**Background**

Pilots race small camera drones through tight gates in halls and parks, flying by the picture in their goggles. Many would rather buy one than build one. They need a ready-built racing quadcopter with ring guards round its propellers. They add only a battery and their own radio and goggles.

**Goals**

- Distance between diagonal motors: 140 mm.
- Without battery, everything, aerials included, inside a 210 mm square and 110 mm high.
- Mass 150 g without battery. It carries a battery of up to 75 g.
- Thrust of 2 N from each rotor; 355 W at full throttle from 11.1 V.
- The pilot sets the camera by hand, from level to at least 30 degrees up.
- A touch of 5 N anywhere on a guard doesn't stop the propeller.
- It often lands upside down. The video aerial must bear 2 N at its tip, and the cover over the camera must take hard ground.
- The electronics can be reached without taking off rotors or guards.

**Constraints**

- 3,000 a year, at a middle price.
- Battery: three-cell pack, 30 mm wide, with a keyed two-pin plug rated 30 A in bursts and 15 A for long.
- Camera: the common racing type, 28 mm wide, held by an M2 screw on each side.
- Circuit boards: 36 mm square, M3 holes on a 30.5 mm square.
- Motors and propellers from other suppliers must fit as spares: four M2 screws on a 12 mm circle, and a 5 mm propeller bore.
- Use is outdoors and indoors, in dry weather, with dust and grass.
- The maker is a small firm that turns, moulds and casts. It has no supply of carbon-fibre sheet, and its moulds fill no wall much under 1 mm.

---

**What the numbers ask for**

Four rotors at 2 N give 8 N. With 150 g of craft and 75 g of battery the weight is 2.2 N, so there is thrust to spare, and every gram saved goes into acceleration. The hard cases are knocks: a guard against a gate, and a landing upside down on the aerials and roof. Full power is 355 / 11.1 = 32 A, already above the battery plug's 30 A.

**How large a propeller fits**

On a 140 mm diagonal the motors stand 99 mm apart. Four-inch propellers (102 mm) would overlap. At 2 N, a two-inch propeller needs about 40 W of ideal air power and a three-inch one about 27 W. I take three inches, with three blades and a pitch of 76.2 mm. A ring 83.4 mm across goes round it, which makes the craft 2 × (49.5 + 41.7) = 182 mm square.

A deep duct could add thrust, but a polycarbonate wall 20 mm deep and 1.2 mm thick weighs about 7 g, against about 3.5 g for a shallow band. The guards are therefore bumpers, 6.7 mm deep between their spokes.

**One plate, a narrow pod, the battery underneath**

Bolted-on arms could be replaced singly, but they add screws and overlaps. One routed plate carries everything. Carbon sheet isn't available, so it is phenolic laminate, 3 mm thick, with arms 11.5 mm wide. Thrust bends an arm at its root: 2 N × 39 mm / 17.3 mm³ = 4.5 MPa. Crashes govern instead. At roughly 100 MPa the arm breaks under about 44 N at the motor, and carbon would bear about four times that. The brief sets no crash load, so crash tests must show whether 44 N will do or the arms must be wider.

The camera sets the pod's width: 28 mm between two 1.5 mm side plates. The battery could lie on top, but the camera and aerials need that place. It is strapped below, on a rubber pad cut clear of the flush screw heads. The price is that the pack would touch the ground first. A dented lithium pack can burn, so a moulded polycarbonate skid goes under it, 1.2 mm thick, with four runners as deep as the doubled strap that holds it. With no pack fitted the skid lies against the pad, which is only 1 mm thick so that strap and runners stay 0.2 mm off the ground. Drop tests must prove the skid.

The 36 mm boards are wider than the pod, so the side plates arch over their corners. Thin stack nuts keep the screw ends below the arches.

**Rotor torque and what holds the rotor**

Suppose the propeller is half as good as ideal. It then needs 54 W, which at an assumed 28,000 rpm is 18 mN m. A 3,400 rpm/V winding gives 2.8 mN m per ampere: 22 mN m at a steady 8 A and 34 at a 12 A peak. That is enough without a gear, though four motors sharing the plug's 30 A get only 21 mN m each, and 10.5 at its 15 A for long.

We buy the wound stators, magnets and 2 × 5 × 2.5 mm ball bearings, and make the base, cap, rings and shaft. The propeller stud is in one piece with the bell cap, which avoids a bolted adapter and its runout. Torque goes from flux ring to cap to propeller, and the shaft carries none of it. Thrust pulls the shaft up against a clip under the lower bearing. Clockwise rotors have left-hand studs, so drag tightens every nut.

**Guards that give way**

The gap from blade tip to ring is about 2 mm. I estimate that 5.5 N between two spokes closes it, or 12 N at a spoke. A wider ring would meet the pod: the side plates already clear it by only 0.1 mm. The guards sit under the arms on the motor screws, and the craft stands on their toes while no battery is fitted.

**Camera, hood and aerials**

The camera turns on two M2 screws. Wave washers of about 12 N hold its angle, and a peg in an arc slot limits it to 0 to 35 degrees.

The hood is die-cast aluminium, 1.3 mm thick. Polycarbonate at the same wall would save about 4 g, but aluminium is some thirty times as stiff and takes the ground better. The die opens 30 degrees forward of upright, so it also forms the arch over the lens.

A printed nylon boot carries the video aerial, so a knock goes into the shelf and not into the solder joint. A tilted landing can put the whole 2 N square to the tip. The 3.3 mm aerial then sees 2 N × 36 mm / 3.53 mm³ = 20.4 MPa where it leaves the boot.

**Current, heat and wires**

The speed controller lies lowest, with four 12 A channels. The flight controller limits the total to the plug's 30 A in bursts and 15 A for long. A 220 µF capacitor at the battery pads damps the surge when a pack is plugged in.

The board lies outside the blades' circles and depends on air that their wash drags along. The pack covers the two 8 mm holes in the plate, so air must come in from the sides. I estimate about 66 °C at 15 A in air moving at 5 m/s, a speed still to be measured there. Full current in still air would destroy the board, so a thermistor in its middle eases the motors back from 100 °C. The first craft must show that it does so in time.

The twelve motor leads run on top of the arms under cloth tape. The battery leads are tied to a tail of the plate, so no pull reaches their joints. The camera lead has a loop for the tilt.

**Processes at 3,000 a year**

Guards number 12,000 and propellers 6,000 of each hand, which pays for moulds. Both need draft. The blade tails stay full and end 1 mm thick; run out to 0.5 mm, up to the last eighth of the chord would be too thin to fill. The skid, 3,000 a year, takes a plain two-part mould. The pod's feet are stamped from 4 mm aluminium and tapped. Plates are routed, which needs no tool for each shape. Motor bases and caps are turned, then milled.

**Assembly and service**

Motors are built first, then screwed to the arms together with the guards. The speed controller goes on and is soldered from above, and the flight controller follows. The battery strap, drawn through the plate before the boards, is closed round the skid once the screws beneath are in. The pod is closed as a unit and lowered between the guards over four feet. Propellers go on last, so the motors can be tested without them.

For service, four side screws free the pod. The transmitter plug is pulled, the pod is lifted, and the receiver's aerials are unplugged. Replacing a motor also means lifting the flight controller, because the leads are soldered beneath it.

**Check against the brief**

- Motor diagonal 140 mm: met.
- Size: met, 182 mm square (limit 210) and about 94 mm high at the aerial tips (limit 110).
- Mass 150 g: missed. I estimate 162 g, of which the skid is 2.4 g. The propeller nuts are aluminium, since steel ones would add 4 × 1.3 g = 5 g; the hood would give only 4 g and the guards have no strength to spare. Will the buyer accept 162 g?
- Battery of 75 g: met. Flying weight is then 2.32 N, and 8 N of thrust, once proved, is 3.4 times that.
- Thrust 2 N a rotor: to be tested, and to be had in bursts only. All four need 4 × 18 / 2.8 = 26 A, above the plug's 15 A for long. Lasting thrust would need a larger plug and probably better cooling of the speed controller.
- 355 W: missed. The motors could take it, but the plug allows 30 A, or 333 W, in bursts and 167 W for long. Will the buyer settle for that, or allow a larger plug?
- Camera tilt: met, 0 to 35 degrees, with the lens clear of the hood at both ends.
- Guard touch of 5 N: to be tested. The margin is thin, and a harder knock stops the rotor. If 5 N does so too, the band must be deeper.
- Aerial load of 2 N: to be tested; 20.4 MPa in the aerial at the boot, and 2 N × 50 mm / 2.2 mm³ = 45 MPa in the shelf across the boot's holes.
- Hood on hard ground: to be tested.
- Skid under the pack: to be proved in drop tests.
- Access to the electronics: met. Rotors and guards stay on. The pod passes the guards with only 0.1 mm to spare as it is lifted; where tolerances use that up, a light push bends the guard's band aside.
- Battery, camera, board, motor and propeller interfaces: met, with a 30 mm pad and XT30 plug, a 28 mm bay with M2 screws, 36 mm boards with M3 holes on a 30.5 mm square, four M2 holes on a 12 mm circle, and a 5.1 mm bore on a 5 mm stud.
- Speed controller temperature: to be measured on the first craft, also at full current in still air, where the thermistor must act in time.
- Moulded walls: met. The thinnest, 0.9 mm between screw seats and windows in the guard's hub, is only 0.7 mm high. The blades' tails end 1 mm thick, and the thrust test will show what that costs.
- Dust and grass: to be tested. The motors are open, and only shields protect their bearings.
- Middle price: not costed.
- Maker's own processes: missed for plates, feet, aerial boot and the milling of motor bases and caps. Suppliers for routing, stamping, printing and milling must be found.

design.py (build123d, millimetres) builds the pieces and their assembly, and ends with product, the parts list, where each made piece names the folder of its shop programs. Its other words: bodies: what moves as one, the first standing still; joins: how the copies of a body hold; joints: a tree, each at 0 in the pose drawn; holds_by: the pair that keeps a setting, or hand, or load; flexible: thin and springy; stops: copies that meet at the end of a range; cables: drawn only; order: each copy with the way it comes from, and how far; show: about six seconds of the product at work; in_place: wound, tied or threaded where it sits; yearly: how many are made in a year; spec: the ratings, loads, sizes and flows of such a product; drives: what moves each axis; tools: tool points with their payload; balances: it walks, flies, swims or balances. Part 1 of 2:

FILE: design.py
"""140 mm FPV racing quadcopter with ring guards. The camera looks along -y; the craft's left is +x."""
from math import atan, copysign, cos, degrees, hypot, pi, radians, sin, sqrt, tan

from build123d import *


# Bottom plate
WHEELBASE = 140
PLATE_Z, PLATE_T = 4, 3
DECK = PLATE_Z + PLATE_T
BODY_W, BODY_L, PLATE_BLEND = 34.5, 52, 3
ARM_W, ARM_END_D = 11.5, 20.5
MOTOR_AT = WHEELBASE / 2 / sqrt(2)
MOTOR_PCD, CLIP_RELIEF_D = 12, 5.5  # 1306 motor foot, four M2
M2_CLEAR, M25_CLEAR, M3_CLEAR = 2.2, 2.7, 3.2
STRAP_SLOT_X, STRAP_SLOT_L, STRAP_SLOT_W = 9, 12, 2
VENT_D, VENT_Y = 8, 13
M25_SINK, M3_SINK = 5.6, 6.72  # ISO 10642 heads lie flush over the battery
TAIL_W, TAIL_END, TAIL_R, LEAD_TIE_Y = 15, 31, 2, 27.5  # the battery leads are tied to the tail
PAD_W, PAD_L, PAD_T, PAD_R = 30, 44, 1, 2  # as wide as a three-cell pack
PAD_WING_L, PAD_END_W, PAD_SLOT_W = 23, 17, 3  # leaves the screws free
SKID_L, SKID_T, SKID_WAIST_W, SKID_NOTCH_W, SKID_DRAFT = 56, 1.2, 15.6, 12, 1  # the strap runs round the waist
RUNNER_X, RUNNER_Y, RUNNER_W, RUNNER_L, RUNNER_H = 11, 17, 1.6, 18, 1.6  # as deep as the doubled strap
STRAP_W, STRAP_T = 10, 0.8
WRAP_FROM, WRAP_TO, WRAP_T, WRAP_RISE = 32.5, 57.5, 0.8, 3

# Guard
RING_R, RING_T, RING_LEAN, RING_LEAN_INSIDE = 41.7, 1.2, 3.5, 7.5  # the band thickens downward from its crown
RING_TOP, BAND_BOTTOM, LOBE_BOTTOM = 30, 23.3, 19.6
LOBE_FLAT, LOBE_SPAN = 6, 20  # degrees to each side of a spoke
GUARD_HUB_R, GUARD_HUB_T = 11, 2.5
HUB_WINDOW_D, HUB_WINDOW_R = 4, 7.8  # lighten the hub between the spokes
SPOTFACE_D, SCREW_LAND = 5.3, 1.8
PILOT_D, PILOT_BORE, PILOT_H = CLIP_RELIEF_D - 0.1, 3, 1  # centres the guard in the arm's relief
SPOKE_W, SPOKE_H, SPOKE_DRAFT, SPOKE_FLARE, SPOKE_EDGE = 3.1, 2.7, 0.8, 1.6, 0.7
LEG_INSIDE, LEG_OUTSIDE = 10.6, 14
KNEE_TOP, KNEE_UNDER = (12.6, 10.6), (15.9, 8.2)
TOE_R, TOE_L, TOE_W, TOE_DRAFT = 11, 3.8, 2.4, 6

# Propeller, 3 x 3 inch
PROP_D = PROP_PITCH = 76.2
HUB_D, HUB_H, HUB_BORE, HUB_DRAFT = 13, 6.5, 5.1, 1  # bore for an M5 stud
HUB_CORE_D, HUB_CORE_PCD, HUB_CORE_DEPTH = 1.8, 9, 4.8
BLADES, BLADE_STEEPEST, BLADE_CAMBER = 3, 32, 0.04
BLADE_CREST = 0.25  # thickest at this share of the chord
BLADE_TRAIL, BLADE_TAIL = 1, 6
ARROW_R, ARROW_L, ARROW_W, ARROW_H = 11.5, 5, 3.6, 0.2
# radius, chord, thickness, rise above the hub's middle
BLADE_ROWS = [(4, 8.2, 1.6, 0.3), (9, 8.8, 1.5, 0.4), (14, 9.5, 1.4, 0.6), (19, 10, 1.35, 0.85), (24, 10, 1.3, 1.15), (29, 9.6, 1.3, 1.5),
              (34, 8.7, 1.25, 1.85), (39, 7.3, 1.25, 2.2)]
BLADE_TIP = [(0, 9, 0), (27, 9, 0), (38, 3.1, 2.5)]  # plan of the blunt tip
NUT_H, NUT_AF, NUT_FLANGE = 6.4, 8, 10.4

# Motor 1306; heights from the top of the bottom plate
CAN_D, CAN_BORE, CAN_Z, CAN_H = 17.6, 16, 2.9, 8.1
BASE_T = 2
STATOR_D, STATOR_H, STATOR_Z, TEETH = 13, 6, 4, 9
YOKE_D, TOOTH_W, SHOE_T, SHOE_ARC, COIL_END = 7.8, 1.3, 0.45, 30, 0.8
TUBE_D, TUBE_SEAT_D, TUBE_STEP_D = 6.4, 7.4, 4.2
TUBE_TOP = STATOR_Z + STATOR_H
BEARING_BORE, BEARING_D, BEARING_W, BALL_TRACK, BALL_D = 2, 5, 2.5, 1.75, 1  # MR52ZZ
BASE_WINDOW_R, BASE_WINDOW_W, BASE_WINDOW_ARC, LEAD_NOTCH_W = 5.5, 2.8, 22, 4.2
MAGNETS, MAGNET_ARC, AIR_GAP = 12, 24, 0.2
COMB_H, COMB_PLAY = 0.8, 0.3  # the cap's teeth space the magnets; play in degrees
LIP_BORE, LIP_T, LIP_SPIGOT = 14.8, 0.6, 0.6
CAP_Z = CAN_Z + CAN_H
CAP_RIM, CAP_CONE_TOP, CAP_SEAT, CAP_SEAT_D = 0.6, 3.3, 3.6, 9.2
CAP_SPIGOT, CAP_RECESS_D, CAP_CEILING, CAP_CEILING_D = 0.9, 14.8, 2, 8.6
CAP_WINDOWS, CAP_WINDOW_IN, CAP_WINDOW_OUT, CAP_SPOKE, CAP_WINDOW_R = 6, 4.7, 7.3, 1.3, 0.8
STUD_D, STUD_PITCH, STUD_L = 5, 0.8, 12.3
STUD_PLAIN, STUD_RELIEF_D, STUD_RELIEF_W = 4.2, 3.9, 1.5
SHAFT_D, COLLAR_D, SHAFT_GRIP, SHAFT_TAIL, SHAFT_BORE_DEPTH = 2, 3, 3.8, 1.5, 4.8
JOURNAL_D = 1.99  # slides into the bearings
GROOVE_D, GROOVE_W, CLIP_T, SHIM_T = 1.5, 0.5, 0.4, 0.2  # DIN 6799 clip
PRESS, GLUE, CLOSE_GLUE = 0.02, 0.04, 0.02  # on the diameter; close where the seat centres the rotor
PROP_Z = CAP_Z + CAP_SEAT
LEAD_D, LEAD_PITCH, LEAD_TAIL_R = 1.2, 1.3, 5

# Pod; places are (y, z)
BAY_W, SIDE_T = 28, 1.5  # bay for a 28 mm camera
SIDE_X = BAY_W / 2 + SIDE_T
FOOT_T, FOOT_Y, FOOT_EYE = 4, 22, 11.5
FOOT_OUTLINE = [(-3.3, 0, 0), (4, 0, 0), (4, 7, 4), (2.4, 14.5, 3), (-3.3, 14.5, 3)]
FOOT_TAP, FOOT_DRILL = 5.8, 7.4
PIVOT, SPARE_PIVOT, HOOD_SCREW = (-6.3, 40.2), (-7, 30.2), (-13.3, 53.7)
TILT, TILT_MOST = 24, 35
PEG_R, PEG_D, SLOT_W = 10.2, 1.5, 1.7
SIDE_END, SIDE_REAR, SIDE_BOTTOM, ARCH_END = 25.2, 29.7, 13.5, 18.8  # the pod lifts out between the guards
SIDE_LOWER = [(-SIDE_END, SIDE_BOTTOM, 2), (-ARCH_END, SIDE_BOTTOM, 1.5), (-ARCH_END, 18.8, 1.5), (3, 22.2, 10), (11.5, 22.5, 5), (ARCH_END, 18.4, 1.5),
              (ARCH_END, SIDE_BOTTOM, 1.5), (SIDE_END, SIDE_BOTTOM, 2), (SIDE_END, 31.4, 4), (SIDE_REAR, 34.7, 3)]
SIDE_WINDOW = [(-9, 48.3, 0.8), (14.6, 39.3, 1), (18.3, 44.8, 1), (-1, 49.3, 5)]
CHEEK_WINDOW = [(-22, 36.5, 3), (-10.3, 35, 2.5), (-10.3, 47, 3.5), (-22, 47, 4.5)]
SIDE_SLOTS = [((-13.5, 28.8), (-8.7, 24.8), 2), ((11, 27.8), (18.5, 31.7), 1.6), ((25.5, 35.3), (26.4, 37.3), 2.4), ((-4.4, 26.2), (-2.5, 28), 1.4)]
SPARE_D, SPARE_R, SPARE_ARC = 2.6, 9, (-38, 4)
SMALL_HOLE, SMALL_HOLE_D = (21.7, 25), 1.5
TIE_Y, TIE_HOLE_D, TIE_DROP = 24.3, 3, 5.2
SHELF_AT, SHELF_TILT = (15.5, 34.8), 8
SHELF_FRONT, SHELF_SHOULDER, SHELF_REAR, SHELF_TAIL_W, TAB_W, TAB_RELIEF = -5.5, 5.5, 11, 19, 7.4, 0.6
TAB_PLAY, TAB_BITE = 0.05, 0.15  # the tabs' corners reach into the round ends of their slots
SHELF_HORN = [(SHELF_TAIL_W / 2, SHELF_REAR, 1), (11.7, 13.2, 1), (11.7, 19, 2), (1, 19, 2), (1, SHELF_REAR, 1.5)]  # carries the aerial's boot
SPACER_D, SPACER_WAIST, SPACER_END = 5.5, 4, 9.5
SPACER_PILOT, SPACER_PILOT_L, SPACER_HOLE, SPACER_TAP, SPACER_DRILL = 4, 1.2, 4.1, 7.4, 9.2

# Hood: its side view at the roof's edge and at the cheeks, as (y, z, radius)
ROOF_X, CHEEK_X = 9.5, 17
ROOF_LINE = [(-29.3, 29, 0), (-29.3, 44.5, 8), (-21.5, 60.3, 4), (-15, 61.5, 4), (32, 48.2, 0)]
CHEEK_LINE = [(-27.5, 29, 0), (-27.5, 46.5, 8), (-21, 56.3, 4), (-15.5, 58.5, 4), (32, 45.2, 0)]
HOOD_RIM = [(-45, 44.5, 0), (-13.8, 37.7, 2), (-15.2, 48.2, 3), (45, 47.4, 0)]
HOOD_NOTCH = [(8.5, 10), (13, 17.3), (19, 20.8)]  # (x, y)
HOOD_WALL, HOOD_PLAY, HOOD_CREASE, HOOD_COVE = 1.3, 0.3, 1.5, 0.6
HOOD_PAD_W, HOOD_PAD_H, HOOD_PAD_PLAY = 7, 0.2, 0.08  # cast pads bear on the side plates; the play takes the paint
HOOD_X = SIDE_X + HOOD_PAD_H + HOOD_WALL
HOOD_PULL, HOOD_DRAFT = 30, 0.7  # the die opens forward of upright
ARCH_W, ARCH_RISE, ARCH_SPRING, ARCH_EDGE = 26.4, 11, 1.5, 0.5

# Camera, radios and aerials
CAMERA_W, CAMERA_H, CAMERA_FRONT, CAMERA_REAR, LENS_DROP = 25.6, 22, 7, 11.5, 1.5
LENS_D, LENS_THREAD, LENS_FRONT, LENS_HEAD, LENS_HOLDER, GLASS_D = 14, 12, 24.5, 16.5, 10, 10  # M12 x 0.5 lens
CAMERA_WASHER_T, CAMERA_TAP, CAMERA_SOCKET_AT = 0.5, 5, (4, 4)
TAPE_W, TAPE_L, TAPE_T, RADIO_AT = 16, 11, 1, 3.5
VTX_W, VTX_L, VTX_H = 21, 15, 4.5
RX_W, RX_T, RX_AT, RX_TURN = 17, 0.8, (-4.1, -10.2), 4
RX_CHIPS = [((0.4, 3), (5, 4, 1.3)), ((2, -5.6), (4.5, 4.5, 0.9))]  # place and size
RX_PAD_AT, RX_PAD = (-5.7, -10.2), (11, 13, 4)  # on a bare field of the flight controller
COAX_PLACES, COAX_D, COAX_SOCKET_D, COAX_BASE, COAX_H = [(7, 7), (4, 7)], 0.7, 1.7, 0.35, 0.9  # U.FL aerial sockets
DIPOLE_X, DIPOLE_L, DIPOLE_TIP, DIPOLE_D, BOOT_D, BOOT_L = 8.3, 52, 14, 3.3, 5.8, 15
DIPOLE_RISE, DIPOLE_YAW, DIPOLE_ROOT, DIPOLE_NECK = 36, 5, 2, 4  # from the shelf
BOOT_PLAY, BOOT_FOOT, BOOT_BOSS_H = 0.1, (0.8, 7.6), 6  # the foot stands on the shelf, behind the transmitter
BOOT_SCREW_AT, BOOT_SCREW_HOLE, BOOT_PEG_AT, BOOT_PEG_D, BOOT_HOLE = (-4.6, 4.2), 1.7, (0, 4.2), 2.2, 2.4
TIE_W, TIE_T, TIE_HEAD, TIE_INSET = 1.8, 0.7, 3.8, 1.7
WHIP_L, WHIP_D, WHIP_SPLAY, WHIP_BARE = 46, 2.5, 4.5, 2
PLUG_AT, PLUG_DROOP, PLUG_SIZE, PLUG_PITCH = (3.5, 45, 11.5), 14, (5.2, 15, 10.2), 5  # XT30

# Stack
STACK_PITCH, BOARD, BOARD_R = 30.5, 36, 2.75  # standard 30.5 pattern
LOWER_POST, UPPER_POST, POST_D, ESC_T, FC_T = 2, 5, 6, 1.2, 1.2  # the USB socket's shell hangs clear of the motor leads' solder joints
STACK_NUT_H = 1.5  # thin nuts pass under the side plates' arches
ESC_W, ESC_WAIST_L = 30, 24.4
ESC_Z = DECK + LOWER_POST
FC_Z = ESC_Z + ESC_T + UPPER_POST
BATTERY_X, BATTERY_Y, BATTERY_HOLE, BATTERY_LEAD_D = 2.9, 14.9, 2.5, 2.9
CAPACITOR_D, CAPACITOR_L, CAPACITOR_PITCH, CAPACITOR_LEG_D = 6.3, 9, 2.5, 0.5  # radial can
CAPACITOR_X, CAPACITOR_Y, CAPACITOR_HOLE, CAPACITOR_REACH, CAPACITOR_TAIL = 1.1, 16.1, 0.7, 7.6, 0.5  # its legs stand between the battery leads
PHASE_PAD_X, PHASE_PITCH = 13.4, 3.9
SOCKET_H, SOCKET_L, PLUG_OUT, SIGNAL_D = 2.9, 4.25, 1.5, 0.6  # JST SH, pitch 1
HARNESS_WAYS, RECEIVER_WAYS, RADIO_WAYS = 7, 4, 3
HARNESS_AT, RECEIVER_SOCKET_AT, RADIO_SOCKET_AT = (5.2, -17.4), (5, 17.4), (-5, 17.4)  # the sockets' mouths
USB_Y = -5.7

BASE = (Align.CENTER, Align.CENTER, Align.MIN)
CORNERS = [(1, -1), (1, 1), (-1, 1), (-1, -1)]  # front left, rear left, rear right, front right
ROTORS = ["front left rotor", "rear left rotor", "rear right rotor", "front right rotor"]
BLADE_ANGLES = [92, 29, 24, 102]
BELL_ANGLES = [0, 32, 0, 5]


def polar(r, angle, about=(0, 0)):
    return about[0] + r * cos(radians(angle)), about[1] + r * sin(radians(angle))


def rounded(corners):
    """A face through (u, v, radius) corners."""
    with BuildSketch(mode=Mode.PRIVATE) as sketch:
        with BuildLine():
            Polyline(*[c[:2] for c in corners], close=True)
        make_face()
        for u, v, r in corners:
            if r:
                fillet(sketch.vertices().sort_by_distance((u, v, 0))[0], r)
    face = sketch.face()
    return face if face.normal_at().Z > 0 else -face


def turned(points, mode=Mode.ADD):
    """Revolves an (r, z) outline about z."""
    with BuildSketch(Plane.XZ) as sketch:
        add(rounded([(*p, 0)[:3] for p in points]))
    revolve(sketch.sketch, Axis.Z, mode=mode)


def sector(inner, outer, arc):
    """A piece of a ring about +x."""
    with BuildSketch(mode=Mode.PRIVATE) as sketch:
        Circle(outer)
        Circle(inner, mode=Mode.SUBTRACT)
        Polygon((0, 0), polar(2 * outer, -arc / 2), polar(2 * outer, arc / 2), align=None, mode=Mode.INTERSECT)
    return sketch.face()


def arc_slot(about, r, start, end, width):
    with BuildSketch(mode=Mode.PRIVATE) as sketch:
        SlotArc(Edge.make_three_point_arc(*[polar(r, a, about) for a in (start, (start + end) / 2, end)]), width)
    return sketch.face()


def tube(outside, bore, height):
    with BuildPart() as part:
        Cylinder(outside / 2, height, align=BASE)
        Cylinder(bore / 2, height, align=BASE, mode=Mode.SUBTRACT)
    return part.part


# ---------------------------------------------------------------- frame

MOTOR_PLACES = [(x * MOTOR_AT, y * MOTOR_AT) for x, y in CORNERS]
STACK_PLACES = [(x * STACK_PITCH / 2, y * STACK_PITCH / 2) for x, y in CORNERS]
FOOT_PLACES = [(x * (BAY_W - FOOT_T) / 2, y * FOOT_Y) for x, y in CORNERS]
MOTOR_SCREW_PLACES = [polar(MOTOR_PCD / 2, a, at) for at in MOTOR_PLACES for a in range(0, 360, 90)]
LEAD_TIE_PLACES = [(side * (BATTERY_LEAD_D + TIE_T / 2), LEAD_TIE_Y) for side in (1, -1)]


def make_bottom_plate():
    across = ARM_W / sqrt(2)
    quarter = [(BODY_W / 2, BODY_W / 2 - across), (BODY_L / 2, BODY_L / 2 - across), (BODY_L / 2 - across, BODY_L / 2)]
    half = quarter + [(-x, y) for x, y in reversed(quarter)]
    with BuildPart() as plate:
        with BuildSketch() as outline:
            Polygon(*half, *[(-x, -y) for x, y in half], align=None)
            Rectangle(WHEELBASE, ARM_W, rotation=45)
            Rectangle(WHEELBASE, ARM_W, rotation=-45)
            with Locations(*MOTOR_PLACES):
                Circle(ARM_END_D / 2)
            fillet([v for v in outline.vertices() if abs(abs(v.X) - abs(v.Y)) > across - 0.1 and abs(abs(v.X) - abs(v.Y)) < across + 0.1], PLATE_BLEND)
            Rectangle(TAIL_W, TAIL_END, align=(Align.CENTER, Align.MIN))
            fillet([v for v in outline.vertices() if abs(abs(v.X) - TAIL_W / 2) < 0.01], TAIL_R)
            with GridLocations(2 * STRAP_SLOT_X, 0, 2, 1):
                SlotOverall(STRAP_SLOT_L + STRAP_SLOT_W, STRAP_SLOT_W, rotation=90, mode=Mode.SUBTRACT)
            with GridLocations(0, 2 * VENT_Y, 1, 2):
                Circle(VENT_D / 2, mode=Mode.SUBTRACT)
        extrude(amount=PLATE_T)
        for places, d in ((MOTOR_PLACES, CLIP_RELIEF_D), (MOTOR_SCREW_PLACES + LEAD_TIE_PLACES, M2_CLEAR)):
            with Locations(*places):
                Hole(d / 2)
        for places, d, sink in ((STACK_PLACES, M3_CLEAR, M3_SINK), (FOOT_PLACES, M25_CLEAR, M25_SINK)):
            with Locations(*[Plane(at, z_dir=(0, 0, -1)) for at in places]):
                CounterSinkHole(d / 2, sink / 2, counter_sink_angle=90)
    return plate.part


def hood_line(x, inset=0):
    """The hood's side view at x, moved inward by inset."""
    share = (abs(x) - ROOF_X) / (CHEEK_X - ROOF_X)
    points = [Vector(a[0] + (b[0] - a[0]) * share, a[1] + (b[1] - a[1]) * share) for a, b in zip(ROOF_LINE, CHEEK_LINE)]
    inward = [(b - a).normalized().cross(Vector(0, 0, 1)) for a, b in zip(points, points[1:])]
    moved = [p + (m + n) * (inset / (1 + m.dot(n))) for p, m, n in zip(points, inward[:1] + inward, inward + inward[-1:])]
    return [(p.X, p.Y, row[2] and row[2] - inset) for p, row in zip(moved, ROOF_LINE)]


def on_line(a, b, y):
    return a[1] + (b[1] - a[1]) * (y - a[0]) / (b[0] - a[0])


SIDE_TOP = hood_line(SIDE_X, HOOD_WALL + HOOD_PLAY)
TIE_AT = (TIE_Y, on_line(*SIDE_TOP[3:], TIE_Y))
WHIP_LEAN = degrees(atan((SIDE_TOP[3][1] - SIDE_TOP[4][1]) / (SIDE_TOP[4][0] - SIDE_TOP[3][0])))
SIDE_HOLES = {M3_CLEAR: [(-FOOT_Y, DECK + FOOT_EYE), (FOOT_Y, DECK + FOOT_EYE)], SPACER_HOLE: [HOOD_SCREW], M2_CLEAR: [PIVOT], SPARE_D: [SPARE_PIVOT],
              TIE_HOLE_D: [polar(TIE_DROP, -90 - WHIP_LEAN, TIE_AT)], SMALL_HOLE_D: [SMALL_HOLE]}


def make_side_plate():
    top = [(SIDE_REAR, on_line(*SIDE_TOP[3:], SIDE_REAR), 2.5), SIDE_TOP[3], SIDE_TOP[2], (-SIDE_END, on_line(*SIDE_TOP[1:3], -SIDE_END), 6)]
    with BuildPart() as plate:
        with BuildSketch():
            add(rounded(SIDE_LOWER + top))
            add([rounded(SIDE_WINDOW), rounded(CHEEK_WINDOW)], mode=Mode.SUBTRACT)
            add(arc_slot(PIVOT, PEG_R, -TILT_MOST, 0, SLOT_W), mode=Mode.SUBTRACT)
            add(arc_slot(SPARE_PIVOT, SPARE_R, *SPARE_ARC, SLOT_W), mode=Mode.SUBTRACT)
            for a, b, width in SIDE_SLOTS:
                SlotCenterPoint(((a[0] + b[0]) / 2, (a[1] + b[1]) / 2), b, width, mode=Mode.SUBTRACT)
            with Locations(SHELF_AT):
                SlotCenterToCenter(TAB_W - 2 * TAB_BITE, SIDE_T + TAB_PLAY, rotation=SHELF_TILT, mode=Mode.SUBTRACT)
        extrude(amount=SIDE_T)
        for d, places in SIDE_HOLES.items():
            with Locations(*places):
                Hole(d / 2)
    return plate.part


BOOT_ON_SHELF = Pos(DIPOLE_X, RADIO_AT + VTX_L / 2) * Rot(Z=-DIPOLE_YAW)
BOOT_HOLES = [tuple((BOOT_ON_SHELF * Pos(at)).position)[:2] for at in (BOOT_SCREW_AT, BOOT_PEG_AT)]


def make_shelf():
    """Carries the video transmitter and its aerial; the side plates clamp its shoulders"""
    side = [(BAY_W / 2, SHELF_FRONT, 0), (BAY_W / 2, -TAB_W / 2, 0), (SIDE_X, -TAB_W / 2, 0.4), (SIDE_X, TAB_W / 2, 0.4), (BAY_W / 2, TAB_W / 2, 0),
            (BAY_W / 2, SHELF_SHOULDER, 0), (SHELF_TAIL_W / 2, SHELF_SHOULDER, 1.5)]
    with BuildPart() as shelf:
        with BuildSketch():
            add(rounded(side + SHELF_HORN + [(-SHELF_TAIL_W / 2, SHELF_REAR, 2)] + [(-x, y, r) for x, y, r in reversed(side)]))
            with GridLocations(BAY_W - TAB_RELIEF, TAB_W + 2 * TAB_RELIEF, 2, 2):
                SlotCenterToCenter(TAB_RELIEF, 2 * TAB_RELIEF, mode=Mode.SUBTRACT)
        extrude(amount=SIDE_T)
        with Locations(*BOOT_HOLES):
            Hole(BOOT_HOLE / 2)
    return shelf.part


def tapped(d, pitch, thread, depth, point=140):
    """The (r, z) outline of a blind tapped hole that goes up from z = 0."""
    core = (d - pitch) / 2
    return [(0, 0), (d / 2, 0), (d / 2, thread), (core, thread), (core, depth), (0, depth + core / tan(radians(point / 2)))]


def cutter(points):
    with BuildPart(mode=Mode.PRIVATE) as part:
        turned(points)
    return part.part


def make_foot():
    with BuildPart() as foot:
        with BuildSketch():
            add(rounded(FOOT_OUTLINE))
        extrude(amount=FOOT_T)
        with Locations((0, FOOT_EYE)):
            Hole(3 / 2)
        with Locations(Plane((0, 0, FOOT_T / 2), z_dir=(0, 1, 0))):
            add(cutter(tapped(2.5, 0.45, FOOT_TAP, FOOT_DRILL)), mode=Mode.SUBTRACT)
    return foot.part


SPACER_TIP = BAY_W / 2 + SPACER_PILOT_L
SPACER_LAND = [(SPACER_PILOT / 2 - 0.2, SPACER_TIP), (SPACER_PILOT / 2, SPACER_TIP - 0.2), (SPACER_PILOT / 2, BAY_W / 2), (SPACER_D / 2, BAY_W / 2),
               (SPACER_D / 2, BAY_W / 2 - SPACER_END)]
SPACER_NECK = (SPACER_WAIST / 2, BAY_W / 2 - SPACER_END - 1.5)


def make_cross_spacer():
    """Its pilots stand in the side plates, so that it stays in line while the hood goes on."""
    half = [(0, SPACER_TIP), *SPACER_LAND, SPACER_NECK]
    with BuildPart() as spacer:
        turned(half + [(r, -z) for r, z in reversed(half)])
        with Locations(Pos(Z=-SPACER_TIP), Pos(Z=SPACER_TIP) * Rot(X=180)):
            add(cutter(tapped(3, 0.5, SPACER_TAP, SPACER_DRILL)), mode=Mode.SUBTRACT)
    return spacer.part


HOOD_FRAME = Rot(X=-HOOD_PULL)  # turns the craft's axes so that the die opens along z
HOOD_EYE = (HOOD_FRAME * Pos(0, *HOOD_SCREW)).position


def hood_body(inset):
    """The hood's skin, or with an inset the room under it."""
    half = HOOD_X - 0.96 * inset
    taper = [(half - tan(radians(HOOD_DRAFT)) * (z - HOOD_EYE.Z), z) for z in (0, 90)]
    with BuildPart(mode=Mode.PRIVATE) as body:
        sections = []
        for x in (-CHEEK_X - 1, -ROOF_X, ROOF_X, CHEEK_X + 1):
            line = hood_line(x, inset)
            sections.append(HOOD_FRAME * (Plane.YZ.offset(x) * rounded(line + [(line[-1][0], line[0][1], 0)])))
        loft(sections, ruled=True)
        with BuildSketch(Plane.XZ) as cheeks:
            Polygon(*taper, *[(-x, z) for x, z in reversed(taper)], align=None)
        extrude(cheeks.sketch, amount=80, both=True, mode=Mode.INTERSECT)
        upright = lambda e: (HOOD_FRAME.inverse() * Pos(e @ 0.5)).position
        creases = [e for e in body.edges() if abs((e @ 0).X - (e @ 1).X) < 1 and upright(e).Z > ROOF_LINE[0][1] + 1 and upright(e).Y < ROOF_LINE[-1][0] - 1]
        fillet(creases, HOOD_COVE if inset else HOOD_CREASE)
    return body.part


def hood_below():
    """All that lies under the hood's rim."""
    with BuildPart(mode=Mode.PRIVATE) as below:
        with BuildSketch(Plane(HOOD_FRAME * Plane.YZ.location)) as rim:
            add(rounded(HOOD_RIM + [(120, HOOD_RIM[-1][1], 0), (120, -60, 0), (-120, -60, 0), (-120, HOOD_RIM[0][1], 0)]))
        extrude(rim.sketch, amount=60, both=True)
    return below.part


def hood_arch():
    with BuildPart(mode=Mode.PRIVATE) as arch:
        with BuildSketch(Plane.XY.offset(20)) as opening:
            with Locations((0, ARCH_SPRING)):
                Ellipse(ARCH_W / 2, ARCH_RISE)
                Rectangle(ARCH_W, 20, align=(Align.CENTER, Align.MAX))
        extrude(opening.sketch, amount=60)
    return arch.part


def hood_notch():
    side = [(*HOOD_NOTCH[0], 2), (*HOOD_NOTCH[1], 2), (*HOOD_NOTCH[2], 0), (HOOD_NOTCH[2][0], 40, 0)]
    with BuildPart(mode=Mode.PRIVATE) as notch:
        with BuildSketch(Plane(HOOD_FRAME * Pos(Z=20))) as plan:
            add(rounded(side + [(-x, y, r) for x, y, r in reversed(side)]))
        extrude(plan.sketch, amount=60)
    return notch.part


def hood_pads():
    """One inside each cheek, from the screw up to the roof, with a ramp all round that leads the side plate in."""
    face = Plane((SIDE_X + HOOD_PAD_PLAY, HOOD_EYE.Y, HOOD_EYE.Z), x_dir=(0, 1, 0), z_dir=(1, 0, tan(radians(HOOD_DRAFT))))
    with BuildPart(mode=Mode.PRIVATE) as pads:
        for out, ramp in ((0, 0), (2 * HOOD_PAD_H, 1)):
            with BuildSketch(face.offset(out)), Locations((0, HOOD_PAD_W)):
                SlotCenterToCenter(2 * HOOD_PAD_W, HOOD_PAD_W + 2 * ramp, rotation=90)
        loft(ruled=True)
        mirror(about=Plane.YZ)
    return pads.part


def hood_outside():
    """The hood before it is hollowed; the edge of the arch over the lens is rounded."""
    with BuildPart(mode=Mode.PRIVATE) as solid:
        add(hood_body(0))
        add(hood_below(), mode=Mode.SUBTRACT)
        add(hood_arch(), mode=Mode.SUBTRACT)
        fillet([e for e in solid.edges(Select.LAST) if hood_below().distance_to(e @ 0.5) > 0.01 and abs((e @ 0 - e @ 1).normalized().Z) < 0.999], ARCH_EDGE)
    return solid.part


def make_hood(drilled=True):
    with BuildPart() as hood:
        add(hood_outside())
        add(hood_body(HOOD_WALL) - hood_pads(), mode=Mode.SUBTRACT)
        add(hood_notch(), mode=Mode.SUBTRACT)
        if drilled:
            with Locations(Plane(HOOD_EYE, z_dir=(1, 0, 0))):
                Cylinder(M3_CLEAR / 2, 4 * CHEEK_X, mode=Mode.SUBTRACT)
    return hood.part


def ring_at(z, inside=False):
    """The radius of the guard's band, which leans outward."""
    return RING_R - RING_T * inside - (RING_TOP - RING_T / 2 - z) * tan(radians(RING_LEAN_INSIDE if inside else RING_LEAN))


GUARD_HUB_Z = PLATE_Z - GUARD_HUB_T
SPOKE_UNDERSIDE = [(0, GUARD_HUB_Z), (LEG_OUTSIDE, GUARD_HUB_Z), KNEE_UNDER, (ring_at(LOBE_BOTTOM, True), LOBE_BOTTOM)]


def make_guard():
    """A light bumper: about 5.5 N between two spokes, or 12 N at one, close the 2 mm to the blade tips. A hard knock stops the rotor."""
    crown = RING_TOP - RING_T / 2
    flat, span = (RING_R * sin(radians(45 - a)) for a in (LOBE_FLAT, LOBE_SPAN))
    run = (flat - span) / (BAND_BOTTOM - LOBE_BOTTOM)
    root = ring_at(LOBE_BOTTOM, True) + RING_T / 2
    flare = [(root - SPOKE_FLARE, SPOKE_W / 2, 3), (root, SPOKE_W / 2 + SPOKE_FLARE, 0), (RING_R, SPOKE_W / 2 + SPOKE_FLARE, 0)]
    spoke = [(x, -y, r) for x, y, r in flare] + flare[::-1] + [(SPOKE_W / 2, SPOKE_W / 2, 0)]
    with BuildPart() as guard:
        turned([(LEG_INSIDE - 2, GUARD_HUB_Z), *SPOKE_UNDERSIDE[1:], (root, LOBE_BOTTOM), (root, LOBE_BOTTOM + SPOKE_H),
                (*KNEE_TOP, 1), (LEG_INSIDE, PLATE_Z), (LEG_INSIDE - 2, PLATE_Z)])
        with BuildSketch(Plane.XY.offset(GUARD_HUB_Z)):
            add(rounded([(*polar(hypot(x, y), degrees(atan(y / x)) + turn), r) for turn in range(0, 360, 90) for x, y, r in spoke]))
        extrude(amount=BAND_BOTTOM, taper=SPOKE_DRAFT, mode=Mode.INTERSECT)
        backs = [f for f in guard.faces() if f.geom_type != GeomType.PLANE and f.normal_at().Z > 0.1]
        fillet([e for f in backs for e in f.edges() if e.geom_type != GeomType.CIRCLE], SPOKE_EDGE)
        with BuildSketch(Plane.XZ):
            with BuildLine():
                wall = Polyline((ring_at(crown, True), crown), (ring_at(LOBE_BOTTOM, True), LOBE_BOTTOM), (ring_at(LOBE_BOTTOM), LOBE_BOTTOM), (RING_R, crown))
                ThreePointArc(wall @ 1, (RING_R - RING_T / 2, RING_TOP), wall @ 0)
            make_face()
        revolve(axis=Axis.Z)
        for angle in (45, -45):
            with BuildSketch(Plane.XZ.rotated((0, 0, angle))):
                add(rounded([(flat + run, LOBE_BOTTOM - 1, 0), (span, BAND_BOTTOM, 12), (-span, BAND_BOTTOM, 12), (-flat - run, LOBE_BOTTOM - 1, 0)]))
            scallop = extrude(amount=2 * RING_R, both=True, mode=Mode.PRIVATE)
            add(scallop & Pos(Z=LOBE_BOTTOM - 2) * tube(4 * RING_R, 2 * ring_at(LOBE_BOTTOM, True) - 0.4, RING_TOP), mode=Mode.SUBTRACT)
        with BuildSketch(Plane.XY.offset(GUARD_HUB_Z)):
            Circle(GUARD_HUB_R)
            with PolarLocations(MOTOR_PCD / 2, 4):
                Circle(M2_CLEAR / 2, mode=Mode.SUBTRACT)
            with PolarLocations(HUB_WINDOW_R, 4, 45):
                Circle(HUB_WINDOW_D / 2, mode=Mode.SUBTRACT)
        extrude(amount=GUARD_HUB_T)
        turned([(0, PLATE_Z), (PILOT_D / 2, PLATE_Z), (PILOT_D / 2, PLATE_Z + PILOT_H - 0.3), (PILOT_D / 2 - 0.3, PLATE_Z + PILOT_H), (0, PLATE_Z + PILOT_H)])
        turned([(0, GUARD_HUB_Z), (PILOT_BORE / 2 - 0.1, GUARD_HUB_Z), (PILOT_BORE / 2, PLATE_Z + PILOT_H), (0, PLATE_Z + PILOT_H)], Mode.SUBTRACT)
        with Locations((0, 0, GUARD_HUB_Z)), PolarLocations(MOTOR_PCD / 2, 4):
            Cylinder(SPOTFACE_D / 2, GUARD_HUB_T - SCREW_LAND, align=BASE, mode=Mode.SUBTRACT)
        with BuildSketch(Plane.XY.offset(GUARD_HUB_Z)):
            with PolarLocations(TOE_R, 4):
                RectangleRounded(TOE_L, TOE_W, 0.6)
        extrude(amount=-GUARD_HUB_Z, taper=TOE_DRAFT)
    return guard.part


PAD_SIDE = [(PAD_END_W / 2, PAD_L / 2, PAD_R), (PAD_END_W / 2, PAD_WING_L / 2, PAD_R), (PAD_W / 2, PAD_WING_L / 2, PAD_R)]
PAD_SIDE += [(x, -y, r) for x, y, r in reversed(PAD_SIDE)]
PAD_OUTLINE = PAD_SIDE + [(-x, -y, r) for x, y, r in PAD_SIDE]
PAD_SLOT_X = STRAP_SLOT_X + (PAD_SLOT_W - STRAP_SLOT_W) / 2


def make_battery_pad():
    """Keeps the strapped battery from sliding and from rocking"""
    with BuildPart() as pad:
        with BuildSketch():
            add(rounded(PAD_OUTLINE))
            with GridLocations(0, 2 * VENT_Y, 1, 2):
                Circle(VENT_D / 2, mode=Mode.SUBTRACT)
            with GridLocations(2 * PAD_SLOT_X, 0, 2, 1):
                SlotCenterToCenter(STRAP_SLOT_L, PAD_SLOT_W, rotation=90, mode=Mode.SUBTRACT)
        extrude(amount=PAD_T)
    return pad.part


# Anticlockwise, so that the tapered extrusion goes up
SKID_SIDE = [(PAD_W / 2, -SKID_L / 2, 3), (PAD_W / 2, -SKID_NOTCH_W / 2, 1), (SKID_WAIST_W / 2, -SKID_NOTCH_W / 2, 1)]
SKID_SIDE += [(x, -y, r) for x, y, r in reversed(SKID_SIDE)]


def make_battery_skid():
    """Keeps the ground off the battery; with no battery it is strapped against the pad. Its runners point along z"""
    with BuildPart() as skid:
        with BuildSketch():
            add(rounded(SKID_SIDE + [(-x, -y, r) for x, y, r in SKID_SIDE]))
        extrude(amount=SKID_T, taper=SKID_DRAFT)
        with BuildSketch(Plane.XY.offset(SKID_T)):
            with GridLocations(2 * RUNNER_X, 2 * RUNNER_Y, 2, 2):
                RectangleRounded(RUNNER_W, RUNNER_L, 0.6)
        extrude(amount=RUNNER_H, taper=SKID_DRAFT)
    return skid.part


def make_battery_strap():
    inside, under = 2 * STRAP_SLOT_X - STRAP_SLOT_W, PAD_T + SKID_T
    with BuildPart() as strap:
        with BuildSketch(Plane.XZ):
            with Locations((0, (PLATE_T - under - STRAP_T) / 2)):
                RectangleRounded(inside + 2 * STRAP_T, PLATE_T + under + 3 * STRAP_T, STRAP_T)
            with Locations((0, (PLATE_T - under) / 2)):
                Rectangle(inside, PLATE_T + under, mode=Mode.SUBTRACT)
        extrude(amount=STRAP_W / 2, both=True)
    return strap.part


def make_lead_tie():
    """Binds both battery leads to the plate's tail, so that no pull reaches their solder joints"""
    width, height = 2 * BATTERY_LEAD_D, PLATE_T + BATTERY_LEAD_D
    with BuildPart() as tie:
        with BuildSketch(Plane.XZ), Locations((0, height / 2)):
            RectangleRounded(width + 2 * TIE_T, height + 2 * TIE_T, TIE_T)
            Rectangle(width, height, mode=Mode.SUBTRACT)
        extrude(amount=TIE_W / 2, both=True)
        with Locations((-(width + TIE_HEAD) / 2, 0, PLATE_T)):
            Box(TIE_HEAD, TIE_HEAD, TIE_HEAD, align=BASE)
    return tie.part


def make_arm_wrap():
    side = [(ARM_W / 2, 0), (ARM_W / 2, PLATE_T), (ARM_W / 2 - 1, PLATE_T + WRAP_RISE)]
    inside = side + [(-y, z) for y, z in reversed(side)]
    with BuildPart() as wrap:
        with BuildSketch(Plane.YZ.offset(WRAP_FROM)):
            Polygon(*inside, align=None)
            offset(amount=WRAP_T)
            Polygon(*inside, align=None, mode=Mode.SUBTRACT)
        extrude(amount=WRAP_TO - WRAP_FROM)
    return wrap.part


# ---------------------------------------------------------------- propellers

def blade_station(row, hand, along):
    """Height of the mean line and thickness at along = -1 (trailing edge) to 1 (leading edge): (x, y, z, thickness)."""
    r, chord, thick, rise = row
    angle = min(atan(PROP_PITCH / (2 * pi * r)), radians(BLADE_STEEPEST))
    z = HUB_H / 2 + rise + along * chord / 2 * sin(angle) + BLADE_CAMBER * chord * (1 - along ** 2)
    behind = (1 - along) / 2 - BLADE_CREST
    if behind < 0:  # an elliptic nose
        thickness = thick * sqrt(1 - (behind / BLADE_CREST) ** 2)
    else:  # a tapering tail
        thickness = thick - (thick - BLADE_TRAIL) * (behind / (1 - BLADE_CREST)) ** BLADE_TAIL
    return r, hand * along * chord / 2 * cos(angle), z, thickness / cos(angle)


def propeller(hand):
    """hand: 1 lifts when it turns anticlockwise, -1 clockwise."""
    steps = range(-90, 91, 15)  # from the trailing edge along the face, round the nose and along the back
    sections = []
    for row in BLADE_ROWS:
        line = [blade_station(row, hand, 2 * cos(radians(a)) - 1) for a in steps]
        points = [(x, y, z + copysign(t / 2, a)) for a, (x, y, z, t) in zip(steps, line)]
        sections.append(Face(Wire([Edge.make_spline(points, parameters=list(steps)), Edge.make_line(points[-1], points[0])])))
    barb = [(ARROW_W / 6, -ARROW_L / 2), (ARROW_W / 6, 0), (ARROW_W / 2, 0)]
    arrow = rounded([(ARROW_R + x, hand * y, 0) for x, y in barb + [(0, ARROW_L / 2)] + [(-x, y) for x, y in reversed(barb)]])
    lean = HUB_H / 2 * tan(radians(HUB_DRAFT))
    with BuildPart() as prop:
        turned([(0, 0), (HUB_D / 2 - lean, 0), (HUB_D / 2, HUB_H / 2), (HUB_D / 2 - lean, HUB_H, 0.3), (0, HUB_H)])
        plan = rounded(BLADE_TIP + [(x, -y, r) for x, y, r in reversed(BLADE_TIP)])
        blade = loft(sections, mode=Mode.PRIVATE) & extrude(plan, amount=2 * HUB_H, mode=Mode.PRIVATE)
        mark = Pos(Z=ARROW_H) * blade & extrude(arrow, amount=2 * HUB_H, mode=Mode.PRIVATE)
        with PolarLocations(0, BLADES):
            add(blade + mark)
        turned([(0, 0), (HUB_BORE / 2 + 0.3, 0), (HUB_BORE / 2, 0.3), (HUB_BORE / 2 + lean, HUB_H), (0, HUB_H)], Mode.SUBTRACT)
        with Locations((0, 0, HUB_H - HUB_CORE_DEPTH)), PolarLocations(HUB_CORE_PCD / 2, 2 * BLADES, 30):
            Cone(HUB_CORE_D / 2 - 0.1, HUB_CORE_D / 2, HUB_CORE_DEPTH, align=BASE, mode=Mode.SUBTRACT)
    return prop.part


def make_propeller_cw():
    return propeller(-1)


def make_propeller_ccw():
    return propeller(1)


def make_propeller_nut():
    r = NUT_AF / 2
    with BuildPart() as nut:
        with BuildSketch():
            RegularPolygon(r, 6, major_radius=False)
        extrude(amount=NUT_H - 1.8)
        turned([(0, 0), (r + 1, 0), (r + 1, NUT_H - 2.4), (r - 0.1, NUT_H - 1.8), (0, NUT_H - 1.8)], Mode.INTERSECT)
        turned([(0, 0), (NUT_FLANGE / 2, 0), (NUT_FLANGE / 2, 0.7), (r - 0.1, 1.5), (r - 0.1, NUT_H, 0.8), (r - 1, NUT_H), (r - 1, NUT_H - 0.5), (0, NUT_H - 0.5)])
        Hole(STUD_D / 2)
    return nut.part


# ---------------------------------------------------------------- motor; +x points along the arm to the pod

def base_windows():
    notch_from = BASE_WINDOW_R - BASE_WINDOW_W / 2
    with BuildSketch(mode=Mode.PRIVATE) as windows:
        add([arc_slot((0, 0), BASE_WINDOW_R, a - BASE_WINDOW_ARC / 2, a + BASE_WINDOW_ARC / 2, BASE_WINDOW_W) for a in (90, 180, 270)])
        with Locations((notch_from, 0)):
            RectangleRounded(CAN_D / 2 - notch_from + 2, LEAD_NOTCH_W, 1.3, align=(Align.MIN, Align.CENTER))
    return windows.sketch


BASE_OUTSIDE = [(TUBE_D / 2 - 0.15, TUBE_TOP), (TUBE_D / 2, TUBE_TOP - 0.15), (TUBE_D / 2, STATOR_Z), (TUBE_SEAT_D / 2, STATOR_Z), (TUBE_SEAT_D / 2, BASE_T),
                (CAN_D / 2, BASE_T), (CAN_D / 2, 0.3), (CAN_D / 2 - 0.3, 0)]
SEAT_R = (BEARING_D + CLOSE_GLUE) / 2
BEARING_SEAT = [(SEAT_R + 0.15, 0), (SEAT_R, 0.15), (SEAT_R, BEARING_W), (TUBE_STEP_D / 2, BEARING_W)]


def make_motor_base():
    with BuildPart() as base:
        turned(BASE_OUTSIDE + BEARING_SEAT + [(r, TUBE_TOP - z) for r, z in reversed(BEARING_SEAT)])
        extrude(base_windows(), amount=BASE_T, mode=Mode.SUBTRACT)
        with PolarLocations(MOTOR_PCD / 2, 4, 45):
            Hole(2 / 2)
    return base.part


def make_bearing_outer():
    """With its balls and shields."""
    r, race = BEARING_D / 2, BEARING_D / 2 - 0.4
    half = [(r, 0.15), (r - 0.15, 0), (race, 0), (race, 0.15), (BALL_TRACK - 0.2, 0.15), (BALL_TRACK - 0.2, 0.3), (race, 0.3)]
    with BuildPart() as ring:
        turned(half + [(a, BEARING_W - z) for a, z in reversed(half)])
        with Locations((0, 0, BEARING_W / 2)), PolarLocations(BALL_TRACK, 7):
            Sphere(BALL_D / 2)
    return ring.part


def make_bearing_inner():
    with BuildPart() as ring:
        add(tube(2 * BALL_TRACK - 0.5, BEARING_BORE, BEARING_W))
        with Locations((0, 0, BEARING_W / 2)):
            Torus(BALL_TRACK, BALL_D / 2 + 0.01, mode=Mode.SUBTRACT)
    return ring.part


def make_stator_core():
    """A bonded and coated stack of 0.2 mm laminations."""
    with BuildPart() as core:
        with BuildSketch():
            Circle(YOKE_D / 2)
            with PolarLocations(0, TEETH):
                Rectangle(STATOR_D / 2 - SHOE_T / 2, TOOTH_W, align=(Align.MIN, Align.CENTER))
                add(sector(STATOR_D / 2 - SHOE_T, STATOR_D / 2, SHOE_ARC))
            Circle((TUBE_D + GLUE) / 2, mode=Mode.SUBTRACT)
        extrude(amount=STATOR_H)
        chamfer([e for e in core.edges().filter_by(GeomType.CIRCLE) if e.radius < TUBE_SEAT_D / 2], 0.2)
    return core.part


def make_stator_winding():
    inner, outer = YOKE_D / 2 + 0.1, STATOR_D / 2 - SHOE_T - 0.35
    with BuildPart() as coil:
        for r in (inner, outer):
            with BuildSketch(Plane.YZ.offset(r)), Locations((0, STATOR_H / 2)):
                RectangleRounded(2 * r * tan(pi / TEETH) - 0.15, STATOR_H + 2 * COIL_END, 0.9)
        loft(ruled=True)
        Box(STATOR_D, TOOTH_W, STATOR_H, align=BASE, mode=Mode.SUBTRACT)
    with BuildPart() as winding:
        with PolarLocations(0, TEETH):
            add(coil.part)
        with Locations((0, 0, -COIL_END + 0.1)):
            add(tube(2 * inner + 1.4, 2 * inner + 0.4, 0.5))
        with Locations((LEAD_TAIL_R, 0, 0.4 - STATOR_Z)), GridLocations(0, LEAD_PITCH, 1, 3):
            Cylinder(0.35, STATOR_Z - 0.6, align=BASE)
    return winding.part


SPIGOT_R = (CAN_BORE - CLOSE_GLUE) / 2
COMB_END = -CAP_SPIGOT - COMB_H
STUD_TOP = CAP_SEAT + STUD_L
RELIEF_Z = CAP_SEAT + STUD_PLAIN
CAP_RECESS = [(CAP_RECESS_D / 2, COMB_END), (CAP_RECESS_D / 2, 0.2), (CAP_CEILING_D / 2, CAP_CEILING)]
CAP_OUTSIDE = [(STUD_D / 2 - 0.6, STUD_TOP), (STUD_D / 2, STUD_TOP - 0.6), (STUD_D / 2, CAP_SEAT), (CAP_SEAT_D / 2, CAP_SEAT),
               (CAP_SEAT_D / 2, CAP_CONE_TOP), (CAN_D / 2, CAP_RIM), (CAN_D / 2, 0)]
CAP_UNDERSIDE = [(SPIGOT_R, 0), (SPIGOT_R, COMB_END + 0.15), (SPIGOT_R - 0.15, COMB_END)]
CAP_DRILL = SHAFT_D - 0.2


def cap_window():
    with BuildSketch(mode=Mode.PRIVATE) as window:
        add(sector(CAP_WINDOW_IN, CAP_WINDOW_OUT, 360 / CAP_WINDOWS))
        for side in (1, -1):
            Rectangle(CAN_D, CAP_SPOKE, rotation=side * 180 / CAP_WINDOWS, mode=Mode.SUBTRACT)
        fillet(window.vertices(), CAP_WINDOW_R)
    return window.face()


def magnet_seat():
    """The gap between two teeth of the cap's comb; it runs out on both sides of the spigot."""
    side = [(*polar(r, (MAGNET_ARC + COMB_PLAY) / 2), CAP_WINDOW_R) for r in (CAP_RECESS_D / 2 - 1, SPIGOT_R + 1.2)]
    return rounded(side + [(x, -y, r) for x, y, r in reversed(side)])


def bell_cap():
    bore, floor = SHAFT_D / 2, CAP_CEILING + SHAFT_BORE_DEPTH
    with BuildPart() as cap:
        turned([(0, STUD_TOP), *CAP_OUTSIDE, *CAP_UNDERSIDE, *CAP_RECESS, (bore + 0.15, CAP_CEILING), (bore, CAP_CEILING + 0.15), (bore, floor - 0.6), (CAP_DRILL / 2, floor - 0.6),
                (CAP_DRILL / 2, floor), (0, floor + CAP_DRILL / 2 / tan(radians(70)))])
        with Locations((0, 0, RELIEF_Z)):
            add(tube(STUD_D + 1, STUD_RELIEF_D, STUD_RELIEF_W), mode=Mode.SUBTRACT)
        with BuildSketch(Plane.XY.offset(-CAP_SPIGOT)):
            with PolarLocations(0, CAP_WINDOWS):
                add(cap_window())
        extrude(amount=CAP_SPIGOT + CAP_SEAT, mode=Mode.SUBTRACT)
        with BuildSketch(Plane.XY.offset(COMB_END)):
            with PolarLocations(0, MAGNETS):
                add(magnet_seat())
        extrude(amount=COMB_H, mode=Mode.SUBTRACT)
    return cap.part


def make_bell_cap_cw():
    """Its stud has a left-hand thread, so that the propeller's drag tightens the nut."""
    return bell_cap()


def make_bell_cap_ccw():
    """Its stud has a right-hand thread."""
    return bell_cap()


def make_flux_ring():
    with BuildPart() as ring:
        r, bore = CAN_D / 2, CAN_BORE / 2
        turned([(r, 0), (r, CAN_H), (bore + 0.15, CAN_H), (bore, CAN_H - 0.15), (bore, 0.15), (bore + 0.15, 0)])
    return ring.part


LIP_OUTSIDE = [((CAN_BORE - GLUE) / 2, LIP_SPIGOT), ((CAN_BORE - GLUE) / 2, 0), (CAN_D / 2, 0), (CAN_D / 2, -LIP_T)]


def make_magnet_lip():
    """Closes the bell's open end under the magnets."""
    with BuildPart() as lip:
        turned([*LIP_OUTSIDE, (LIP_BORE / 2, -LIP_T), (LIP_BORE / 2, LIP_SPIGOT)])
    return lip.part


def make_magnet():
    with BuildPart() as magnet:
        extrude(sector(STATOR_D / 2 + AIR_GAP, (CAN_BORE - GLUE) / 2, MAGNET_ARC), amount=CAN_H - LIP_SPIGOT - CAP_SPIGOT)
    return magnet.part


COLLAR_FROM, COLLAR_TO = TUBE_TOP + SHIM_T, CAP_Z + CAP_CEILING
GROOVE_TOP = -SHIM_T


def make_motor_shaft():
    r, grip, top = JOURNAL_D / 2, (SHAFT_D + PRESS) / 2, COLLAR_TO + SHAFT_GRIP
    with BuildPart() as shaft:
        turned([(0, -SHAFT_TAIL), (r - 0.15, -SHAFT_TAIL), (r, 0.15 - SHAFT_TAIL), (r, COLLAR_FROM), (COLLAR_D / 2, COLLAR_FROM),
                (COLLAR_D / 2, COLLAR_TO), (grip, COLLAR_TO), (grip, top - 0.3), (grip - 0.2, top), (0, top)])
        with Locations((0, 0, GROOVE_TOP - GROOVE_W)):
            add(tube(COLLAR_D, GROOVE_D, GROOVE_W), mode=Mode.SUBTRACT)
    return shaft.part


def make_shaft_washer():
    return tube(COLLAR_D + 0.4, SHAFT_D + 0.1, SHIM_T)


def make_shaft_clip():
    with BuildPart() as clip:
        with BuildSketch():
            Circle(2)
            Circle(GROOVE_D / 2, mode=Mode.SUBTRACT)
            Polygon((0, -0.6), (2.1, -0.85), (2.1, 0.85), (0, 0.6), align=None, mode=Mode.SUBTRACT)
        extrude(amount=CLIP_T)
    return clip.part


# ---------------------------------------------------------------- stack

BATTERY_PLACES = [(side * BATTERY_X, BATTERY_Y) for side in (1, -1)]  # plus, minus
CAPACITOR_PLACES = [(side * CAPACITOR_X, CAPACITOR_Y) for side in (1, -1)]
CAPACITOR_Z = DECK + BATTERY_LEAD_D + TIE_T + CAPACITOR_D / 2  # it lies on the lead tie

def board(thickness, waisted, holes):
    with BuildPart() as pcb:
        with BuildSketch():
            RectangleRounded(BOARD, BOARD, BOARD_R)
            if waisted:
                with GridLocations(ESC_W + BOARD / 2, 0, 2, 1):
                    RectangleRounded(BOARD / 2, ESC_WAIST_L, 1, mode=Mode.SUBTRACT)
        extrude(amount=thickness)
        for d, places in {M3_CLEAR: STACK_PLACES, **holes}.items():
            with Locations(*places):
                Hole(d / 2)
    return pcb.part


def make_speed_controller():
    return board(ESC_T, True, {BATTERY_HOLE: BATTERY_PLACES, CAPACITOR_HOLE: CAPACITOR_PLACES})


def make_temperature_sensor():
    """A chip thermistor in the middle of the speed controller"""
    with BuildPart() as sensor:
        Box(1.6, 0.8, 0.8, align=BASE)
    return sensor.part


def make_flight_controller():
    return board(FC_T, False, {})


def make_lower_post():
    """Tapped, so that it holds its screw upright in the plate before the boards go on."""
    return tube(POST_D, 3, LOWER_POST)


def make_upper_post():
    return tube(POST_D, M3_CLEAR, UPPER_POST)


def make_stack_nut():
    with BuildPart() as nut:
        with BuildSketch():
            RegularPolygon(5.5 / 2, 6, major_radius=False)
        extrude(amount=STACK_NUT_H)
        turned([(0, 0), (2.75, 0), (3.2, 0.3), (3.2, STACK_NUT_H - 0.3), (2.75, STACK_NUT_H), (0, STACK_NUT_H)], Mode.INTERSECT)
        Hole(3 / 2)
    return nut.part


def plug_nose(ways, grip=0):
    """The part of a JST SH plug that enters its socket along +y, with its keying ribs."""
    with BuildPart(mode=Mode.PRIVATE) as nose:
        with BuildSketch(Plane.XZ):
            with Locations((0, SOCKET_H / 2)):
                Rectangle(ways + 0.4, 1.8)
            with Locations((0, SOCKET_H / 2 - 0.5)):
                Rectangle(ways + 1.1 + 2 * grip, 0.8)
        extrude(amount=-3)
    return nose.part


def socket(ways):
    with BuildPart() as part:
        Box(ways + 2, SOCKET_L, SOCKET_H, align=(Align.CENTER, Align.MIN, Align.MIN))
        add(plug_nose(ways), mode=Mode.SUBTRACT)
    return part.part


def plug(ways):
    with BuildPart() as part:
        with Locations((0, 0, SOCKET_H / 2)):
            Box(ways + 2, PLUG_OUT, 2.4, align=(Align.CENTER, Align.MAX, Align.CENTER))
        add(plug_nose(ways, PRESS))
    return part.part


def make_harness_socket():
    return socket(HARNESS_WAYS)


def make_harness_plug():
    return plug(HARNESS_WAYS)


def make_receiver_socket():
    return socket(RECEIVER_WAYS)


def make_receiver_plug():
    return plug(RECEIVER_WAYS)


def make_radio_socket():
    return socket(RADIO_WAYS)


def make_radio_plug():
    return plug(RADIO_WAYS)


def make_battery_plug():
    """XT30 with two pins in a keyed shroud; the wires enter at y = 0."""
    w, length, h = PLUG_SIZE
    shell = lambda less: rounded([(w / 2 - less, less - h / 2, 0.5), (w / 2 - less, h / 2 - less, w / 2 - less - 0.3), (less - w / 2, h / 2 - less, w / 2 - less - 0.3), (less - w / 2, less - h / 2, 0.5)])
    with BuildPart() as xt30:
        extrude(Plane.XZ * shell(0), amount=-length)
        extrude(Plane.XZ.offset(-length) * shell(0.6), amount=6.5, mode=Mode.SUBTRACT)
        with BuildSketch(Plane.XZ.offset(1 - length)), GridLocations(0, PLUG_PITCH, 1, 2):
            Circle(1)
        extrude(amount=6)
    return xt30.part


def make_battery_capacitor():
    """Damps the ringing when the pack is plugged in. The can lies along +y; its legs are bent down into the speed controller, plus at +x"""
    drop = CAPACITOR_Z - ESC_Z + CAPACITOR_TAIL
    with BuildPart() as capacitor:
        with BuildLine() as leg:
            FilletPolyline((CAPACITOR_X, -CAPACITOR_REACH, -drop), (CAPACITOR_X, -CAPACITOR_REACH, 0), (CAPACITOR_PITCH / 2, 1, 0), radius=1)
        with BuildSketch(Plane.XY.offset(-drop)), Locations((CAPACITOR_X, -CAPACITOR_REACH)):
            Circle(CAPACITOR_LEG_D / 2)
        sweep(path=leg.line)
        mirror(about=Plane.YZ)
        with BuildSketch(Plane.XZ):
            Circle(CAPACITOR_D / 2)
        extrude(amount=-CAPACITOR_L)
    return capacitor.part


# ---------------------------------------------------------------- camera and radios

LENS_PLANE = Plane((0, 0, -LENS_DROP), x_dir=(1, 0, 0), z_dir=(0, -1, 0))
CAMERA_SOCKET = Pos(CAMERA_SOCKET_AT[0], CAMERA_REAR, CAMERA_SOCKET_AT[1]) * Rot(Z=180)


def make_camera_case():
    with BuildPart() as case:
        with Locations((0, (CAMERA_REAR - CAMERA_FRONT) / 2, -LENS_DROP)):
            Box(CAMERA_W, CAMERA_FRONT + CAMERA_REAR, CAMERA_H)
        fillet(case.edges(), 1)
        with BuildSketch(Plane.YZ):
            Circle(4)
            with Locations((PEG_R / 2, 0)):
                SlotCenterToCenter(PEG_R, 2.4)
        extrude(amount=BAY_W / 2, both=True)
        with BuildSketch(Plane.YZ), Locations((PEG_R, 0)):
            Circle(PEG_D / 2)  # runs in the side plate's arc slot
        extrude(amount=SIDE_X - 0.4, both=True)
        with Locations(LENS_PLANE):
            Cylinder(LENS_D / 2, LENS_HOLDER, align=BASE)
            Cylinder(LENS_THREAD / 2, LENS_HOLDER, align=BASE, mode=Mode.SUBTRACT)
        with Locations(*[Plane((side * BAY_W / 2, 0, 0), z_dir=(side, 0, 0)) for side in (1, -1)]):
            Hole(2 / 2, CAMERA_TAP)  # brass inserts
        with Locations(CAMERA_SOCKET):
            add(plug_nose(RADIO_WAYS), mode=Mode.SUBTRACT)
    return case.part


def make_camera_lens():
    r = LENS_D / 2
    with BuildPart() as lens:
        turned([(0, 2), (LENS_THREAD / 2, 2), (LENS_THREAD / 2, LENS_HEAD), (r + 0.4, LENS_HEAD), (r + 0.4, LENS_HEAD + 1.8), (r - 0.2, LENS_HEAD + 1.8), (r, LENS_FRONT, 0.4),
                (GLASS_D / 2 + 0.3, LENS_FRONT), ((GLASS_D + GLUE) / 2, LENS_FRONT - 1), ((GLASS_D + GLUE) / 2, LENS_FRONT - 2.5), (0, LENS_FRONT - 2.5)])
        with Locations((0, 0, LENS_HEAD)), PolarLocations(r + 0.55, 24):
            Box(0.9, 0.9, 1.8, rotation=(0, 0, 45), align=BASE, mode=Mode.SUBTRACT)
    return lens.part


def make_camera_glass():
    with BuildPart() as glass:
        with BuildSketch(Plane.XZ):
            with BuildLine():
                rim = Polyline((0, 2.2), (0, 0), (GLASS_D / 2, 0), (GLASS_D / 2, 1.2))
                RadiusArc(rim @ 1, rim @ 0, -13)
            make_face()
        revolve(axis=Axis.Z)
    return glass.part


def make_foam_tape():
    with BuildPart() as tape:
        Box(TAPE_W, TAPE_L, TAPE_T, align=BASE)
    return tape.part


DIPOLE_SEAT = Pos(DIPOLE_X, VTX_L / 2, VTX_H / 2) * Rot(Z=-DIPOLE_YAW) * Rot(X=DIPOLE_RISE - 90)


def make_video_transmitter():
    with BuildPart() as unit:
        Box(VTX_W, VTX_L, 1.6, align=BASE)
        with Locations((-1.5, -0.5)):
            Box(VTX_W - 7, VTX_L - 3, VTX_H - 0.5, align=BASE)
        with Locations((DIPOLE_X, VTX_L / 2 - 2.2)):
            Box(4.4, 4.4, VTX_H, align=BASE)
        with Locations(DIPOLE_SEAT):
            Cylinder(0.8 + GLUE / 2, 2 * DIPOLE_ROOT, mode=Mode.SUBTRACT)
    return unit.part
